# Crane motor braking resistor

**Who needs it and why**
- Crane builders and repair shops. When a crane lowers a load, its motor generates power that must be turned into heat.
- The product is an open, air-cooled resistor bank. The crane's panel switches it and shorts out parts of it in turn.

**Electrical targets**
- Supply up to 660 V, 50 Hz or chopped DC.
- At least 20 ohm cold, to protect the chopper; at most 40 ohm hot, to brake hard enough.
- Two end terminals and four taps, giving five sections of 10 to 30% of the total each.
- 5.6 kW continuous in air at 40 °C, with live metal at most 400 K above the air. No power is available for a fan.
- Full voltage across the hot bank for 10 s without damage.
- From live metal to the crane's frame: 15 mm through air and 20 mm over surfaces. Withstands 3 kV for one minute.

**Fit**
- Bolts down on a flat frame with four M12 bolts on 605 x 260 mm.
- At most 720 mm long, 410 mm wide and 270 mm high, terminals included.
- At most 25 kg.
- All terminals on one long side, for M8 ring lugs. No terminal may turn when its nut is tightened to 15 N m with one spanner.

**Duty and surroundings**
- Jolts of 1 g in any direction, on top of its own weight.
- Dry but dusty crane house. The bank stands behind a locked guard, and dust is blown out with compressed air.
- The panel provides the fuse, the switching and the isolator.

**Volume**
- 3,000 a year.

The designer's answer:

**1. What the brief asks in numbers**

- Heat: 5.6 kW by natural draught needs about a square metre of hot metal with open paths for rising air.
- Load: 25 kg at 2 g is 490 N downward. A 1 g jolt lengthwise is 245 N.
- Heat also moves things. Steel outgrows ceramic, so any clamp across a ceramic stack must follow.

**2. Sheet grids carry the current**

- Cast iron grids are robust, but a castable strip of about 5 x 6 mm needs some 670 m for 20 ohm (20 x 30 / 0.9). That weighs 144 kg, so it loses on mass.
- Round wire of 3.8 mm² has a perimeter of 6.9 mm. A 3.8 x 1 mm strip of the same section has 9.6 mm, so it sheds more heat per metre.
- I choose grids stamped from 1 mm stainless 304, used bare. Each is a U of 290 x 198 mm. Slits 1.2 mm wide at a 5 mm pitch turn both legs into meanders.
- Path: 2 legs x 36 strips x 87 mm = 6.3 m. At 0.72 µΩm that is 1.2 ohm a grid, so twenty give 24 ohm.
- Sheet of 1.5 mm would give 0.8 ohm. Even 20 ohm then takes 25 grids and a 542 mm column, which leaves no room for nuts between plates 565 mm apart.
- Surface: 126 m x 9.6 mm = 1.2 m², or 0.46 W/cm² at 5.6 kW.

**3. Grids upright, rods level**

- Laid flat, each grid would roof over the one below. Upright, with 18 mm of air between faces, every gap is a chimney and can be blown clean.
- Four M10 tie rods on 258 x 166 mm carry the grids between two end plates.
- With 125 N a rod, spread over the 434 mm column, bending is 125 x (565 / 4 - 434 / 8) = 11 N m, or 110 MPa in the plain 10 mm shank. Clamping adds 24 MPa. At the thread's inner end, 80 mm from the plate, 5 N m makes 93 MPa on the 8.2 mm root, and clamping 36 more. S235 bears that: it yields at 235 MPa cold and at about 170 at 240 °C.

**4. A ceramic column that stays tight when hot**

- Steatite rings, 29 mm across and 18 mm high, space the grids. They are loaded only in compression.
- At a 200 K rise the rod outgrows the column by about 0.35 mm (4 x 10⁻⁶ x 434 x 200). At 1.9 kN a plain rod stretches only 0.05 mm over that length, so without springs the stack would go loose.
- Four disc springs in series give 1.6 mm of travel at about 1.9 kN. Heat takes about a fifth of it.
- Grid holes are 16 mm on 15 mm sleeves, so the margins can grow. The meanders fold like an accordion and take up the growth of the legs.

**5. Holding limp meanders**

- A slit leg is a soft spring along the rods. Two stay rods therefore run through the gap between the legs, at x = -65 and 25 mm.
- Steatite separators on the stays nest in one another and grip the inner turns of both legs.
- The stays are stainless 430: they run too hot for zinc, and this grade grows little more than steatite.
- Each stay ends in a ceramic foot on a pin welded to the plate. A jack nut presses the foot home.
- I estimate 0.5 mm of sag at 1 g along the rods, still to be tested.

**6. Two barriers between grid and frame**

- A mica sleeve with a 2.25 mm wall parts the grids from each rod. It is 2 mm shorter than the column, so the nuts clamp the rings and grids, not the sleeve.
- Pairs of moulded bushes part the rods from the plates. A spigot passes through the plate into the cap, so there is no straight path to the plate edge.
- Separate nuts clamp the stack and the plates, so the frame can be squared without disturbing the springs.

**7. Links, taps and terminals**

- Z-shaped links lead from the rear leg of one grid to the front leg of the next. Matching points on neighbours then differ by one grid's voltage, 660 / 20 = 33 V.
- Six 3 mm lugs take the cables. At the four taps a lug takes the link's place. Sections are 3, 4, 4, 4 and 5 grids, upward.
- A lug held on one column would turn: two faces x 0.2 x 1.9 kN x 10.8 mm is only 8 N m. Held on two columns 166 mm apart, 15 N m becomes 90 N an eye, against 380 N of friction on each face.
- A loose bolt's head would turn with its nut and need a second spanner. Each lug therefore carries a stainless M8 bolt, TIG welded on along two opposite flats of the head. At 6.5 mm from the axis, 15 N m is 2.3 kN. Two welds 7 mm long with a 2 mm throat take it at about 80 MPa in shear, where soft 304 yields at about 120.

**8. End plates as feet**

- Each plate is 2 mm DC01 steel, 340 x 240 mm, with two 40 mm flanges turned outward. The rods end 15 mm inside the flange edges.
- Slots of 14 x 16 mm take the M12 bolts. The opposite flange has the same slots, so the bank can be bolted down on either long side.
- Bushes part each plate from the rods, and its coating can part it from the crane's frame, so each has its own M8 earth stud.

**Making it at 3,000 a year**

- Grids (60,000), links and lugs: stamped. Slits and strips stay at 1.2 thicknesses or more, and slit ends are round. The lugs are cranked on a brake.
- Rings, separators and feet: steatite, dry pressed and fired, with chamfers and no undercuts. Rings and separators are fired together so that heights match.
- Bushes: compression moulded in glass-filled polyester (BMC), with 1 degree of draft.
- End plates: laser cut, folded and powder coated. Slots stay clear of the bends.
- Nameplate: laser cut from thin aluminium.
- Rods and stays: cut from bar, chamfered and threaded.
- Bought: mica tube, disc springs, weld studs and pins, rivets, nuts, bolts and washers.

**Order of assembly**

1. Spot weld a link to each of fifteen grids, and TIG weld a bolt by its head to each of the six lugs.
2. Stand rods and stays in a jig with their lower nuts and washers; slide on the sleeves.
3. Lay rings, separators and grids in turn, with lugs and shorter tap rings at six levels.
4. Add springs and nuts, and tighten until each four-spring pack is 6 mm high.
5. TIG weld the lugs and upper link laps from outside.
6. Fit stay nuts, feet, inner frame nuts and spigot bushes, then the plates, with studs, pins and nameplate already on them, cap bushes and outer nuts. Square the frame, then set and lock the jack nuts.
7. Fit terminal and earth hardware; test resistance and insulation.

**Check against the brief**

| Target | Verdict |
|---|---|
| 20 ohm cold or more, 40 hot or less | Met: 24 cold, about 33 hot |
| Sections of 10 to 30% | Met: 15 to 25% |
| 5.6 kW within 400 K | To be tested, with thermocouples also on springs and bushes |
| 660 V for 10 s, hot | 13.2 kW x 10 s into 3.8 kg of strip adds 70 K; to be tested |
| 15 mm through air | Met: 21 mm, grid edge to mounting surface |
| 20 mm over surfaces | Met: about 24 mm, 17 along a sleeve end and 7 through a bush |
| 3 kV for one minute | To be tested on each bank |
| M12 bolts on 605 x 260 mm | Met: 14 x 16 mm slots on these centres |
| 720 x 410 x 270 mm | Met: 645 x 368 x 240 mm over plates and lugs |
| 25 kg | Met: 18.7 kg |
| M8 terminals on one side | Met: all six bolts stand at x = -183 mm |
| 15 N m with one spanner | Passes by calculation: the lug holds by the friction sum above, and the welds on the bolt's head carry about 80 MPa. Before release, a sample must hold at 15 N m with one spanner |
| 1 g jolts | Rods pass by calculation; grids and the plates' bolted flanges to be tested |

**Weak spots I accept**

- The outer edges of the grids are free. A few newtons bend them, so the bank is lifted by its plates.
- The grids are welded into a chain. A burnt one is bridged, or the stack is exchanged.
- The lowest two separators meet with no grid between them, so the peg has no clearance at the socket floor. Height scatter decides which face bears. This one stays open: the peg must be made shorter than its 13 mm before release, so that the rims always bear.
- The cap bush has a 3.5 mm floor under its washer. It needs a tightening test.
- Nuts need retightening and rings need checking for cracks in service.

design.py (build123d, millimetres) builds the pieces and their assembly, and ends with product, the parts list, where each made piece names the folder of its shop programs. Its other words: joins: how the copies of a body hold; order: each copy with the way it comes from, and how far; yearly: how many are made in a year; spec: the ratings, loads, sizes and flows of such a product; tools: tool points with their payload.

FILE: design.py
"""Crane motor braking resistor: twenty stainless grids in series, 660 V, 24 ohm cold and 33 ohm at 5.6 kW."""
from collections import Counter
from itertools import accumulate
from math import radians, tan

from build123d import *


# End plates
HEIGHT = 645
PLATE_L, PLATE_W, PLATE_T = 340, 240, 2
FLANGE, PLATE_BEND_R, PLATE_CORNER_R = 40, 2, 1
MOUNT_X, MOUNT_Z = 260, 605
SLOT_W, SLOT_L = 14, 16  # for M12 bolts, heads inside: 15 of air to the rod washers (8 with a nut inside)
SLOT_EDGE = (HEIGHT - MOUNT_Z) / 2
NAME_L, NAME_W, NAME_T, NAME_R = 80, 42, 0.5, 1
RIVET_X, RIVET_Y = 72, 34
RIVET_HOLE, BUSH_HOLE = 3, 19  # with room for the powder coat
EARTH_X = -135  # an earth stud is welded inside each plate and takes its cable lug between two nuts

# Tie rods and their insulation
ROD_X, ROD_Y = 258, 166
ROD_D, ROD_L, ROD_PITCH, ROD_CHAMFER = 10, 615, 1.5, 1  # M10
ROD_THREAD = 105  # runs out inside the sleeve
BUSH_D, BUSH_H, CAP_H, BUSH_R, DRAFT = 30, 7, 8, 1.5, 1
ROD_BORE, SPIGOT_D, SPIGOT_H, SPIGOT_PLAY = 10.5, 18, 6, 0.5
RING_D, RING_H, RING_CHAMFER, END_RINGS = 29, 18, 0.8, 2
RING_BORE, SLEEVE_D, SLEEVE_LEAD = 16, 15, 1.5
SLEEVE_SHORT = 2  # sleeves are cut to suit each batch of rings, so that the nuts clamp only the rings
DISCS = 4  # in series on each column: 1.9 kN at 1.6 of travel, of which heat takes 0.3

# Grids
GRIDS = 20
GRID_L, GRID_W, GRID_R = 290, 198, 16
GRID_T = 1  # 1.2 ohm a grid when cold
GRID_HOLE = 16  # leaves the hot grid room to grow
SLITS, SLIT_PITCH, SLIT_W, TURN_W = 37, 5, 1.2, 4
GAP, GAP_END, GAP_R = 16, 100, 4  # parts the two legs
LINK_W, LINK_L, LINK_BEND_R, CRANK_ANGLE = 15, 50, 1.5, 60

# Two stays run through the grids' gaps; their separators clamp the meanders and tie them to the end plates,
# which leaves 0.5 of sag on end and a first mode of 23 Hz
STAY_X = (-65, 25)
SEPARATOR_L, SEPARATOR_W, SEPARATOR_R = 30, 32, 3
PEG_D, PEG_H = 15.5, 13  # parts the legs and nests in the next separator: 14 of creepage to the stay
STAY_L, STAY_THREAD = 530, 60
FOOT_D, FOOT_H, FOOT_HOLE, FOOT_DEPTH, FOOT_LEAD = 24, 26, 6.5, 11, 2

# Terminals, for ring lugs M8 on heat-resistant cable
LUG_W, LUG_R = 25, 1.5
LUG_T, LUG_BEND_R = 3, 4  # its bar runs between the grids to both columns
LUG_HOLE, LUG_END = 8.4, 15
LUG_X, LUG_Y = -183, 25
SECTIONS = (3, 4, 4, 4, 5)  # grids between terminals, upward

# Standard parts
NUT_M10 = dict(d=10, flats=16, h=8.4)  # ISO 4032
NUT_M8 = dict(d=8, flats=13, h=6.8)
WASHER_M10 = dict(bore=10.5, d=20, h=2)  # ISO 7089
WASHER_M8 = dict(bore=8.4, d=16, h=1.6)
WIDE_M10 = dict(bore=10.5, d=24, h=2)  # BS 4320 C
WIDE_M8 = dict(bore=8.4, d=24, h=2)  # ISO 7093
LOCK_M10 = dict(bore=10.2, d=18.1, h=2.2)  # DIN 127 B, pressed flat
DISC = dict(bore=10.2, d=23, t=1.25, h=1.5)  # DIN 2093, pressed from a free height of 1.9
CONICAL_M8 = dict(bore=8.4, d=18, t=2, h=2.2)  # DIN 6796, pressed from a free height of 2.6
BOLT_M8 = dict(d=8, length=20, flats=13, h=5.3)  # ISO 4017
STUD_M8 = dict(d=8, pitch=1.25, length=30, neck=2, flange=9, h=1)  # ISO 13918 PT
PIN = dict(d=6, length=10, flange=7.5, h=1)  # ISO 13918 UT
RIVET = dict(d=2.5, grip=PLATE_T + NAME_T, head=4.4, h=1.5)

PITCH = RING_H + GRID_T
COLUMN_H = GRIDS * PITCH + (2 * END_RINGS - 1) * RING_H
PACK_H = WIDE_M10["h"] + DISCS * DISC["h"]
COLUMN_Z = (HEIGHT - COLUMN_H - PACK_H) / 2
COLUMN_TOP = COLUMN_Z + COLUMN_H
SLEEVE_L = COLUMN_H - SLEEVE_SHORT
GRID_Z = [COLUMN_Z + END_RINGS * RING_H + i * PITCH for i in range(GRIDS)]
RING_Z = ([COLUMN_Z + i * RING_H for i in range(END_RINGS)] + [z + GRID_T for z in GRID_Z[:-1]]
          + [GRID_Z[-1] + GRID_T + i * RING_H for i in range(END_RINGS)])
PLATE_Z = HEIGHT - FLANGE
RODS = [(x * ROD_X / 2, y * ROD_Y / 2) for y in (-1, 1) for x in (-1, 1)]
STAYS = [(x, 0) for x in STAY_X]
COLUMNS = RODS + STAYS
RIVETS = [(x * RIVET_X / 2, y * RIVET_Y / 2) for y in (-1, 1) for x in (-1, 1)]
LUG_REACH = -LUG_X - ROD_X / 2
SLIT_X = [(i - SLITS // 2) * SLIT_PITCH for i in range(SLITS)]
# Each row of rings next to a grid holds a link, or else a lug between two short tap rings
GRID_ROWS = range(END_RINGS - 1, END_RINGS + GRIDS)
LUG_ROWS = list(accumulate(SECTIONS, initial=GRID_ROWS[0]))
LINK_ROWS = [row for row in GRID_ROWS if row not in LUG_ROWS]
# The stays carry separators in all rows but the last, where a plain ring takes the top peg
RING_SEATS = [RODS[1::2] if row in LUG_ROWS else RODS for row in range(len(RING_Z) - 1)] + [COLUMNS]
STANDING = (Align.CENTER, Align.CENTER, Align.MIN)


def make_end_plate():
    y = (PLATE_W - PLATE_T) / 2
    with BuildPart() as plate:
        with BuildSketch(Plane.YZ):
            with BuildLine():
                FilletPolyline((-y, FLANGE), (-y, PLATE_T / 2), (y, PLATE_T / 2), (y, FLANGE),
                               radius=PLATE_BEND_R + PLATE_T / 2)
            trace(line_width=PLATE_T)
        extrude(amount=PLATE_L / 2, both=True)
        fillet(plate.edges().filter_by(Axis.Y).group_by(Axis.Z)[-1], PLATE_CORNER_R)
        with Locations(*RODS):
            Hole(BUSH_HOLE / 2)
        with BuildSketch(Plane.XZ):
            with Locations((0, FLANGE - SLOT_EDGE)), GridLocations(MOUNT_X, 0, 2, 1):
                SlotOverall(SLOT_L, SLOT_W, rotation=90)
        extrude(amount=PLATE_W, both=True, mode=Mode.SUBTRACT)
    return plate.part


def make_top_plate():
    """The end plate that carries the nameplate."""
    with BuildPart() as plate:
        add(make_end_plate())
        with Locations(*RIVETS):
            Hole(RIVET_HOLE / 2)
    return plate.part


def make_nameplate():
    with BuildPart() as plate:
        with BuildSketch():
            RectangleRounded(NAME_L, NAME_W, NAME_R)
        extrude(amount=NAME_T)
        with Locations(*RIVETS):
            Hole(RIVET_HOLE / 2)
    return plate.part


def make_grid():
    """A U, open toward the terminals; slits from either side in turn make each leg a meander."""
    with BuildPart() as grid:
        with BuildSketch():
            RectangleRounded(GRID_L, GRID_W, GRID_R)
            with Locations(*RODS):
                Circle(GRID_HOLE / 2, mode=Mode.SUBTRACT)
            with Locations((GAP_END - GRID_L / 2, 0)):
                RectangleRounded(GRID_L, GAP, GAP_R, mode=Mode.SUBTRACT)
            with Locations(*[(x, 0) for x in SLIT_X[1::2]]):  # from the gap
                SlotOverall(GRID_W - 2 * TURN_W, SLIT_W, rotation=90, mode=Mode.SUBTRACT)
            with Locations(*[(x, y * GRID_W / 2) for x in SLIT_X[::2] for y in (-1, 1)]):  # from the edges
                SlotOverall(GRID_W - GAP - 2 * TURN_W, SLIT_W, rotation=90, mode=Mode.SUBTRACT)
        extrude(amount=GRID_T)
    return grid.part


def crank(length, thickness, radius):
    """The section that leads from the rear leg of one grid up to the front leg of the next."""
    low, high = thickness / 2, RING_H - thickness / 2
    knee = (high - low) / tan(radians(CRANK_ANGLE)) / 2
    with BuildSketch(Plane.YZ) as section:
        with BuildLine():
            FilletPolyline((length / 2, low), (knee, low), (-knee, high), (-length / 2, high),
                           radius=radius + thickness / 2)
        trace(line_width=thickness)
    return section.sketch


def make_link():
    with BuildPart() as link:
        extrude(crank(LINK_L, GRID_T, LINK_BEND_R), amount=LINK_W / 2, both=True)
    return link.part


def make_terminal_lug():
    """A cranked T: two columns hold its eyes and take the cable's forces, and the welds carry the current."""
    with BuildPart() as lug:
        with BuildSketch() as plan:
            SlotCenterToCenter(ROD_Y, LUG_W, rotation=90)
            with Locations((0, LUG_Y)):
                Rectangle(LUG_REACH + LUG_END, LUG_W, align=(Align.MAX, Align.CENTER))
            fillet(plan.vertices().filter_by_position(Axis.Y, 0, LUG_Y + LUG_W), LUG_R)
        extrude(amount=RING_H)
        extrude(crank(GRID_W, LUG_T, LUG_BEND_R), amount=2 * LUG_REACH, both=True, mode=Mode.INTERSECT)
        with Locations((-LUG_REACH, LUG_Y)):
            Hole(LUG_HOLE / 2)
        with GridLocations(0, ROD_Y, 1, 2):
            Hole(GRID_HOLE / 2)
    return lug.part


def make_separator():
    """Fills the room between two grids and grips the inner turns of both legs."""
    with BuildPart() as separator:
        with BuildSketch():
            RectangleRounded(SEPARATOR_L, SEPARATOR_W, SEPARATOR_R)
        extrude(amount=RING_H)
        Cylinder(RING_BORE / 2, PEG_H, align=STANDING, mode=Mode.SUBTRACT)
        levels = separator.edges().group_by(Axis.Z)
        chamfer(levels[0] + levels[-1], RING_CHAMFER)
        with Locations((0, 0, RING_H)):
            Cylinder(PEG_D / 2, PEG_H, align=STANDING)
        chamfer(separator.edges().sort_by(Axis.Z)[-1], RING_CHAMFER)
        Hole(ROD_BORE / 2)
    return separator.part


def make_stay_foot():
    """Takes the end of a stay and sits on a pin of the plate; a web parts the two."""
    with BuildPart() as foot:
        Cylinder(FOOT_D / 2, FOOT_H, align=STANDING)
        with Locations((0, 0, FOOT_H)):
            Hole(ROD_BORE / 2, FOOT_DEPTH)
        levels = foot.edges().group_by(Axis.Z)
        chamfer(levels[0] + levels[-1], RING_CHAMFER)
        with Locations(Rot(X=180)):
            CounterSinkHole(FOOT_HOLE / 2, FOOT_HOLE / 2 + FOOT_LEAD, FOOT_DEPTH, 90)
    return foot.part


def make_spacer_ring(height=RING_H):
    with BuildPart() as ring:
        Cylinder(RING_D / 2, height, align=STANDING)
        Hole(RING_BORE / 2)
        chamfer(ring.edges().filter_by(GeomType.CIRCLE), RING_CHAMFER)
    return ring.part


def make_tap_ring():
    return make_spacer_ring(RING_H - LUG_T)


def make_mica_sleeve():
    with BuildPart() as sleeve:
        Cylinder(SLEEVE_D / 2, SLEEVE_L, align=STANDING)
        chamfer(sleeve.edges().sort_by(Axis.Z)[-1], SLEEVE_LEAD)
        Hole(ROD_BORE / 2)
    return sleeve.part


def make_tie_rod(length=ROD_L):
    with BuildPart() as rod:
        Cylinder(ROD_D / 2, length, align=STANDING)
        chamfer(rod.edges().filter_by(GeomType.CIRCLE), ROD_CHAMFER)
    return rod.part


def make_stay_rod():
    return make_tie_rod(STAY_L)


def make_spigot_bush():
    """Sits inside the plate; its spigot passes through into the cap bush."""
    with BuildPart() as bush:
        with BuildSketch():
            Circle(BUSH_D / 2)
        extrude(amount=BUSH_H, taper=DRAFT)
        fillet(bush.edges().sort_by(Axis.Z)[-1], BUSH_R)
        with BuildSketch():
            Circle(SPIGOT_D / 2)
        extrude(amount=-SPIGOT_H, taper=DRAFT)
        with BuildSketch(Plane.XY.offset(BUSH_H)):
            Circle(ROD_BORE / 2)
        extrude(amount=-BUSH_H - SPIGOT_H, taper=-DRAFT, mode=Mode.SUBTRACT)
    return bush.part


def make_cap_bush():
    with BuildPart() as bush:
        with BuildSketch():
            Circle(BUSH_D / 2)
        extrude(amount=CAP_H, taper=DRAFT)
        fillet(bush.edges().sort_by(Axis.Z)[-1], BUSH_R)
        with BuildSketch():
            Circle((SPIGOT_D + SPIGOT_PLAY) / 2)
        extrude(amount=SPIGOT_H - PLATE_T + SPIGOT_PLAY, taper=DRAFT, mode=Mode.SUBTRACT)
        with BuildSketch(Plane.XY.offset(CAP_H)):
            Circle(ROD_BORE / 2)
        extrude(amount=-CAP_H, taper=-DRAFT, mode=Mode.SUBTRACT)
    return bush.part


def hexagon(flats, h):
    with BuildPart() as blank:
        Cylinder(0.6 * flats, h, align=STANDING)
        chamfer(blank.edges().filter_by(GeomType.CIRCLE), 0.11 * flats)
        with BuildSketch():
            RegularPolygon(flats / 2, 6, major_radius=False)
        extrude(amount=h, mode=Mode.INTERSECT)
    return blank.part


def make_nut(d, flats, h):
    with BuildPart() as nut:
        add(hexagon(flats, h))
        Hole(d / 2)
    return nut.part


def make_bolt(d, length, flats, h):
    with BuildPart() as bolt:
        with Locations((0, 0, -length)):
            Cylinder(d / 2, length, align=STANDING)
        chamfer(bolt.edges().sort_by(Axis.Z)[0], 0.6)
        add(hexagon(flats, h))
    return bolt.part


def make_stud(d, pitch, length, neck, flange, h):
    with BuildPart() as stud:
        Cylinder(flange / 2, h, align=STANDING)
        Cylinder(d / 2 - pitch / 3, neck, align=STANDING)
        with Locations((0, 0, neck)):
            Cylinder(d / 2, length - neck, align=STANDING)
        chamfer(stud.edges().sort_by(Axis.Z)[-1], 0.6 * pitch)
    return stud.part


def make_pin(d, length, flange, h):
    with BuildPart() as pin:
        Cylinder(flange / 2, h, align=STANDING)
        Cylinder(d / 2, length, align=STANDING)
    return pin.part


def make_washer(bore, d, h):
    with BuildPart() as washer:
        Cylinder(d / 2, h, align=STANDING)
        Hole(bore / 2)
    return washer.part


def make_lock_washer(bore, d, h):
    with BuildPart() as washer:
        add(make_washer(bore, d, h))
        with Locations(Location((d / 2, 0, h / 2), (30, 0, 0))):  # the slanting split
            Box(d / 2, 0.5, 4 * h, mode=Mode.SUBTRACT)
    return washer.part


def make_disc_spring(bore, d, t, h):
    with BuildPart() as disc:
        with BuildSketch(Plane.XZ):
            Polygon((d / 2, 0), (d / 2, t), (bore / 2, h), (bore / 2, h - t), align=None)
        revolve(axis=Axis.Z)
    return disc.part


def make_rivet(d, grip, head, h):
    with BuildPart() as rivet:
        crown = (head ** 2 / 4 + h ** 2) / (2 * h)
        with Locations((0, 0, h - crown)):
            Sphere(crown)
        split(bisect_by=Plane.XY)
        mirror(about=Plane.XY.offset(-grip / 2))
        with Locations((0, 0, -grip)):
            Cylinder(d / 2, grip, align=STANDING)
    return rivet.part


def facing(way):
    return Rot(X=0 if way > 0 else 180)


def on_rods(rods, *seats):
    """Places on the rods; a seat is a height and the way that the piece faces, 1 up or -1 down."""
    return [Pos(x, y, z) * facing(way) for z, way in seats for x, y in rods]


def above(places, *parts):
    return [place * Pos(Z=sum(part["h"] for part in parts)) for place in places]


INNER_FACES = [(FLANGE, 1), (PLATE_Z, -1)]
OUTER_FACES = [(FLANGE - PLATE_T, -1), (PLATE_Z + PLATE_T, 1)]
# The upper stack nuts are tightened to the disc springs' height, the frame nuts on the bushes to 10 N m
STACK_SEATS = on_rods(COLUMNS, (COLUMN_Z, -1), (COLUMN_TOP + PACK_H, 1))
PACK_SEATS = on_rods(COLUMNS, (COLUMN_TOP, 1))
DISC_SEATS = [place * Pos(Z=(i + i % 2) * DISC["h"]) * Rot(X=180 * i)
              for i in range(DISCS) for place in above(PACK_SEATS, WIDE_M10)]
BUSH_SEATS = on_rods(RODS, *[(z + way * BUSH_H, way) for z, way in INNER_FACES],
                     *[(z + way * CAP_H, way) for z, way in OUTER_FACES])
LOCK_SEATS = above(STACK_SEATS, WIDE_M10) + above(BUSH_SEATS, WASHER_M10)
# A jack nut presses each foot on its plate, a quarter turn past touching, and a jam nut locks it
FEET = on_rods(STAYS, *INNER_FACES)
JACK_SEATS = [place * Pos(Z=FOOT_H) for place in FEET]
LUGS = [Pos(-ROD_X / 2, 0, RING_Z[row]) for row in LUG_ROWS]
LUGS[0] *= Pos(Z=RING_H) * Rot(X=180)  # the lowest is turned over, with its tab on the front leg
TABS = [Pos((place * Pos(-LUG_REACH, LUG_Y, LUG_T / 2)).position) for place in LUGS]
EARTHS = on_rods([(EARTH_X, 0)], *INNER_FACES)
EARTH_SEATS = above(EARTHS, WIDE_M10, NUT_M8)
HEAD_SEATS = [place * Pos(Z=LUG_T / 2) for place in TABS]
CABLE_SEATS = [place * Rot(X=180) * Pos(Z=LUG_T / 2) for place in TABS] + above(EARTH_SEATS, WASHER_M8)

if __name__ == "__main__":
    end_plate, top_plate, nameplate = make_end_plate(), make_top_plate(), make_nameplate()
    grid, link, lug, separator = make_grid(), make_link(), make_terminal_lug(), make_separator()
    ring, tap_ring, stay, foot = make_spacer_ring(), make_tap_ring(), make_stay_rod(), make_stay_foot()
    rod, sleeve, spigot_bush, cap_bush = make_tie_rod(), make_mica_sleeve(), make_spigot_bush(), make_cap_bush()
    washer10, wide10, nut10 = make_washer(**WASHER_M10), make_washer(**WIDE_M10), make_nut(**NUT_M10)
    washer8, wide8, nut8 = make_washer(**WASHER_M8), make_washer(**WIDE_M8), make_nut(**NUT_M8)
    lock10, disc, conical8 = make_lock_washer(**LOCK_M10), make_disc_spring(**DISC), make_disc_spring(**CONICAL_M8)
    bolt, stud, pin, rivet = make_bolt(**BOLT_M8), make_stud(**STUD_M8), make_pin(**PIN), make_rivet(**RIVET)
    assembly = Compound(children=[
        Location((0, 0, FLANGE), (180, 0, 0)) * end_plate,  # End plate-1
        Location((0, 0, PLATE_Z)) * top_plate,  # Top plate-1
        Location((0, 0, PLATE_Z + PLATE_T)) * nameplate,  # Nameplate-1
        *[Pos(x, y, PLATE_Z + RIVET["grip"]) * rivet for x, y in RIVETS],  # Rivet
        *[Pos(x, y, (HEIGHT - ROD_L) / 2) * rod for x, y in RODS],  # Tie rod
        *[Pos(x, y, (HEIGHT - STAY_L) / 2) * stay for x, y in STAYS],  # Stay rod
        *[Pos(x, y, COLUMN_Z) * sleeve for x, y in RODS],  # Mica sleeve
        *[Pos(x, y, z) * ring for z, seats in zip(RING_Z, RING_SEATS) for x, y in seats],  # Spacer ring
        *[Pos(x, y, RING_Z[row] + LUG_T * (y > 0)) * tap_ring for row in LUG_ROWS for x, y in RODS[::2]],  # Tap ring
        *[Pos(0, 0, z) * grid for z in GRID_Z],  # Grid
        *[Pos(x, y, z) * separator for z in RING_Z[:-1] for x, y in STAYS],  # Separator
        *[Pos((LINK_W - GRID_L) / 2, 0, RING_Z[row]) * link for row in LINK_ROWS],  # Link
        *[place * lug for place in LUGS],  # Terminal lug
        *[place * wide10 for place in PACK_SEATS],  # Seat washer
        *[place * disc for place in DISC_SEATS],  # Disc spring
        *[place * wide10 for place in STACK_SEATS],  # Stack washer
        *[place * spigot_bush for place in on_rods(RODS, *INNER_FACES)],  # Spigot bush
        *[place * cap_bush for place in on_rods(RODS, *OUTER_FACES)],  # Cap bush
        *[place * washer10 for place in JACK_SEATS + BUSH_SEATS],  # Rod washer
        *[place * lock10 for place in LOCK_SEATS],  # Rod lock washer
        *[place * nut10 for place in above(LOCK_SEATS, LOCK_M10)],  # Rod nut
        *[place * pin for place in FEET],  # Foot pin
        *[place * foot for place in FEET],  # Stay foot
        *[place * nut10 for place in above(JACK_SEATS, WASHER_M10)],  # Jack nut
        *[place * nut10 for place in above(JACK_SEATS, WASHER_M10, NUT_M10)],  # Jam nut
        *[place * stud for place in EARTHS],  # Earth stud
        *[place * wide10 for place in EARTHS],  # Earth washer
        *[place * nut8 for place in above(EARTHS, WIDE_M10)],  # Earth nut
        *[place * washer8 for place in EARTH_SEATS],  # Terminal washer
        *[place * bolt for place in HEAD_SEATS],  # Terminal bolt
        *[place * wide8 for place in CABLE_SEATS],  # Cable washer
        *[place * conical8 for place in above(CABLE_SEATS, WIDE_M8)],  # Conical washer
        *[place * nut8 for place in above(CABLE_SEATS, WIDE_M8, CONICAL_M8)],  # Terminal nut
    ])

used = Counter()


def take(piece, count=1):
    """The names of the next copies of a piece; copies are numbered in the order of assembly."""
    used[piece] += count
    return [f"{piece}-{n + 1}" for n in range(used[piece] - count, used[piece])]


def put(names, way=1, travel=HEIGHT):
    return {"put": names, "from": [0, 0, way], "travel": travel}


def fit(pieces, count, way=1, travel=HEIGHT):
    return [put(take(piece, count), way, travel) for piece in pieces]


NUT_SET = ["Rod lock washer", "Rod nut"]
joins = []
order = [{"put": take("Tie rod", len(RODS)) + take("Stay rod", len(STAYS))},  # they stand in a jig
         *fit(["Stack washer", *NUT_SET], len(COLUMNS), -1), *fit(["Mica sleeve"], len(RODS))]
for row, seats in enumerate(RING_SEATS):
    order += fit(["Spacer ring"], len(seats))
    if seats != COLUMNS:
        order += fit(["Separator"], len(STAYS))
    # Lugs, and the upper laps of links, are TIG welded from outside in one pass once the stack is clamped
    if row in LUG_ROWS:
        bridge, terminal = take("Terminal lug"), take("Terminal bolt")
        joins.append([*terminal, *bridge, "weld"])  # by the bolt's head, on the bench
        order += [put(take("Tap ring")),
                  {"group": f"terminal {row}", "steps": [{"put": bridge}, put(terminal, 1, 25)]},
                  put([f"@terminal {row}"]), put(take("Tap ring"))]
        if used["Grid"]:
            joins.append([*bridge, f"Grid-{used['Grid']}", "weld"])
    if row in GRID_ROWS[:-1]:
        layer = take("Grid")
        joins.append([*bridge, *layer, "weld"])
        if row + 1 in LINK_ROWS:
            bridge = take("Link")
            joins.append([*bridge, *layer, "weld"])  # spot welds, on the bench
            order.append({"group": f"layer {row}", "steps": [{"put": layer}, put(bridge, 1, 30)]})
            layer = [f"@layer {row}"]
        order.append(put(layer))
order += fit(["Seat washer", *["Disc spring"] * DISCS, "Stack washer", *NUT_SET], len(COLUMNS))
for pieces, rods in ((["Jam nut", "Jack nut", "Rod washer", "Stay foot"], STAYS),
                     ([*NUT_SET[::-1], "Rod washer", "Spigot bush"], RODS)):
    order += fit(pieces, len(rods), -1) + fit(pieces, len(rods), 1)
for way, plate, riveted in ((-1, "End plate-1", []),
                            (1, "Top plate-1", [put(["Nameplate-1"]), put(take("Rivet", len(RIVETS)))])):
    studs, group = take("Earth stud") + take("Foot pin", len(STAYS)), f"{plate} with studs"
    joins += [[stud, plate, "weld"] for stud in studs]  # stud welds, before the powder coat
    order += [{"group": group, "steps": [{"put": [plate]}, put(studs, -way), *riveted]}, put([f"@{group}"], way),
              *fit(["Cap bush", "Rod washer", *NUT_SET], len(RODS), way)]
for _, way in INNER_FACES:
    order += fit(["Earth washer", "Earth nut", "Terminal washer"], 1, way, 35)
for count, way in [(len(LUGS), -1)] + [(1, way) for _, way in INNER_FACES]:
    order += fit(["Cable washer", "Conical washer", "Terminal nut"], count, way, 35)

product = {
    "name": "Crane motor braking resistor",
    "yearly": 3000,
    "pieces": {
        "End plate": {"folder": "end_plate", "material": "steel DC01", "finish": "#b9c6bf paint"},
        "Top plate": {"folder": "top_plate", "material": "steel DC01", "finish": "#b9c6bf paint"},
        "Nameplate": {"folder": "nameplate", "material": "aluminium 1050-H14", "finish": "aluminium"},
        "Grid": {"folder": "grid", "material": "stainless steel 304", "finish": "#4b4d52 stainless steel"},
        "Link": {"folder": "link", "material": "stainless steel 304", "finish": "stainless steel"},
        "Terminal lug": {"folder": "terminal_lug", "material": "stainless steel 304", "finish": "stainless steel"},
        "Separator": {"folder": "separator", "material": "ceramic steatite", "finish": "#9d9ca1 ceramic"},
        "Spacer ring": {"folder": "spacer_ring", "material": "ceramic steatite", "finish": "#9d9ca1 ceramic"},
        "Tap ring": {"folder": "tap_ring", "material": "ceramic steatite", "finish": "#9d9ca1 ceramic"},
        "Stay foot": {"folder": "stay_foot", "material": "ceramic steatite", "finish": "#9d9ca1 ceramic"},
        "Spigot bush": {"folder": "spigot_bush", "material": "BMC", "finish": "#e6b422 plastic"},
        "Cap bush": {"folder": "cap_bush", "material": "BMC", "finish": "#e6b422 plastic"},
        "Tie rod": {"folder": "tie_rod", "material": "mild steel S235", "finish": "zinc steel", "threads": [
            {"male": True, "d": ROD_D, "pitch": ROD_PITCH, "from": [0, 0, z], "to": [0, 0, z + ROD_THREAD]}
            for z in (0, ROD_L - ROD_THREAD)]},
        "Stay rod": {"folder": "stay_rod", "material": "stainless steel 430", "finish": "stainless steel", "threads": [
            {"male": True, "d": ROD_D, "pitch": ROD_PITCH, "from": [0, 0, z], "to": [0, 0, z + STAY_THREAD]}
            for z in (0, STAY_L - STAY_THREAD)]},  # too hot for zinc; this grade grows little more than steatite
        "Mica sleeve": {"bought": f"rigid mica tube {SLEEVE_D} x {ROD_BORE} x {SLEEVE_L}, silicone bonded, 500 C",
                        "material": "mica", "finish": "#b8a888 mica", "grams": 80},
        **{name: {"bought": "ISO4032 M10", "finish": "#c4b583 zinc steel"}
           for name in ("Rod nut", "Jack nut", "Jam nut")},
        "Rod washer": {"bought": "ISO7089 M10"},
        # The earth washer clears its stud's flange
        **{name: {"bought": "flat washer M10, BS 4320 C, 10.5 x 24 x 2", "material": "zinc steel",
                  "finish": "zinc steel", "grams": 5.7} for name in ("Stack washer", "Seat washer", "Earth washer")},
        "Disc spring": {"bought": "disc spring DIN 2093, 23 x 10.2 x 1.25, free height 1.9, 2200 N, 17-7PH, 300 C",
                        "material": "stainless spring steel", "finish": "stainless steel", "grams": 3.3},
        "Rod lock washer": {"bought": "spring lock washer M10, DIN 127 B, 10.2 x 18.1 x 2.2",
                            "material": "spring steel", "finish": "blackened steel", "grams": 2.6},
        "Terminal bolt": {"bought": "ISO4017 M8x20", "material": "stainless steel 304", "finish": "stainless steel"},
        **{name: {"bought": "ISO4032 M8", "finish": "#c4b583 zinc steel"} for name in ("Terminal nut", "Earth nut")},
        "Terminal washer": {"bought": "ISO7089 M8"},
        "Cable washer": {"bought": "large washer ISO7093 M8, 24 x 2", "material": "zinc steel",
                         "finish": "zinc steel", "grams": 6.2},
        "Conical washer": {"bought": "conical spring washer M8, DIN 6796, 8.4 x 18 x 2, zinc flake coated",
                           "material": "spring steel", "finish": "zinc steel", "grams": 3.1},
        "Earth stud": {"bought": "weld stud M8 x 30, ISO 13918 PT, steel 4.8, copper plated",
                       "material": "mild steel S235", "finish": "copper plated steel", "grams": 9.7,
                       "threads": [{"male": True, "d": STUD_M8["d"], "pitch": STUD_M8["pitch"],
                                    "from": [0, 0, STUD_M8["neck"]], "to": [0, 0, STUD_M8["length"]]}]},
        "Foot pin": {"bought": "unthreaded weld pin 6 x 10, ISO 13918 UT, steel 4.8, copper plated",
                     "material": "mild steel S235", "finish": "copper plated steel", "grams": 2.3},
        "Rivet": {"bought": "RIVET 2.5x2.5", "material": "aluminium", "finish": "aluminium"},
    },
    "joins": joins,
    "order": order,
    "spec": {
        # 660 V is switched in pulses by the crane's panel, which has the fuse; amps and watts are continuous, hot
        "volts": 660, "amps": 13.1, "hz": 50, "watts": 5600, "watts_lost": 5600, "cooling": "AN", "ip": 0,
        "ka": 0.18, "bil_kv": 6,  # the worst through fault: full voltage on the shortest section
        "swap": {"pull": [0, 1, 0], "grip": "Top plate-1", "live": False, "tools": True},
        "size": [PLATE_L / 2 - LUG_X + LUG_END, PLATE_W, HEIGHT], "grams": 18700,
        "hot": {f"Grid-{n + 1}": 375 for n in range(GRIDS)},  # the strips; the margins run cooler
        "mates": [[f"Terminal lug-{n + 1}", "lug M8"] for n in range(len(LUGS))]
                 + [[f"Earth stud-{n + 1}", "stud M8"] for n in range(len(EARTHS))]
                 + [[name, f"holes {MOUNT_X}"] for name in ("End plate-1", "Top plate-1")],
    },
}
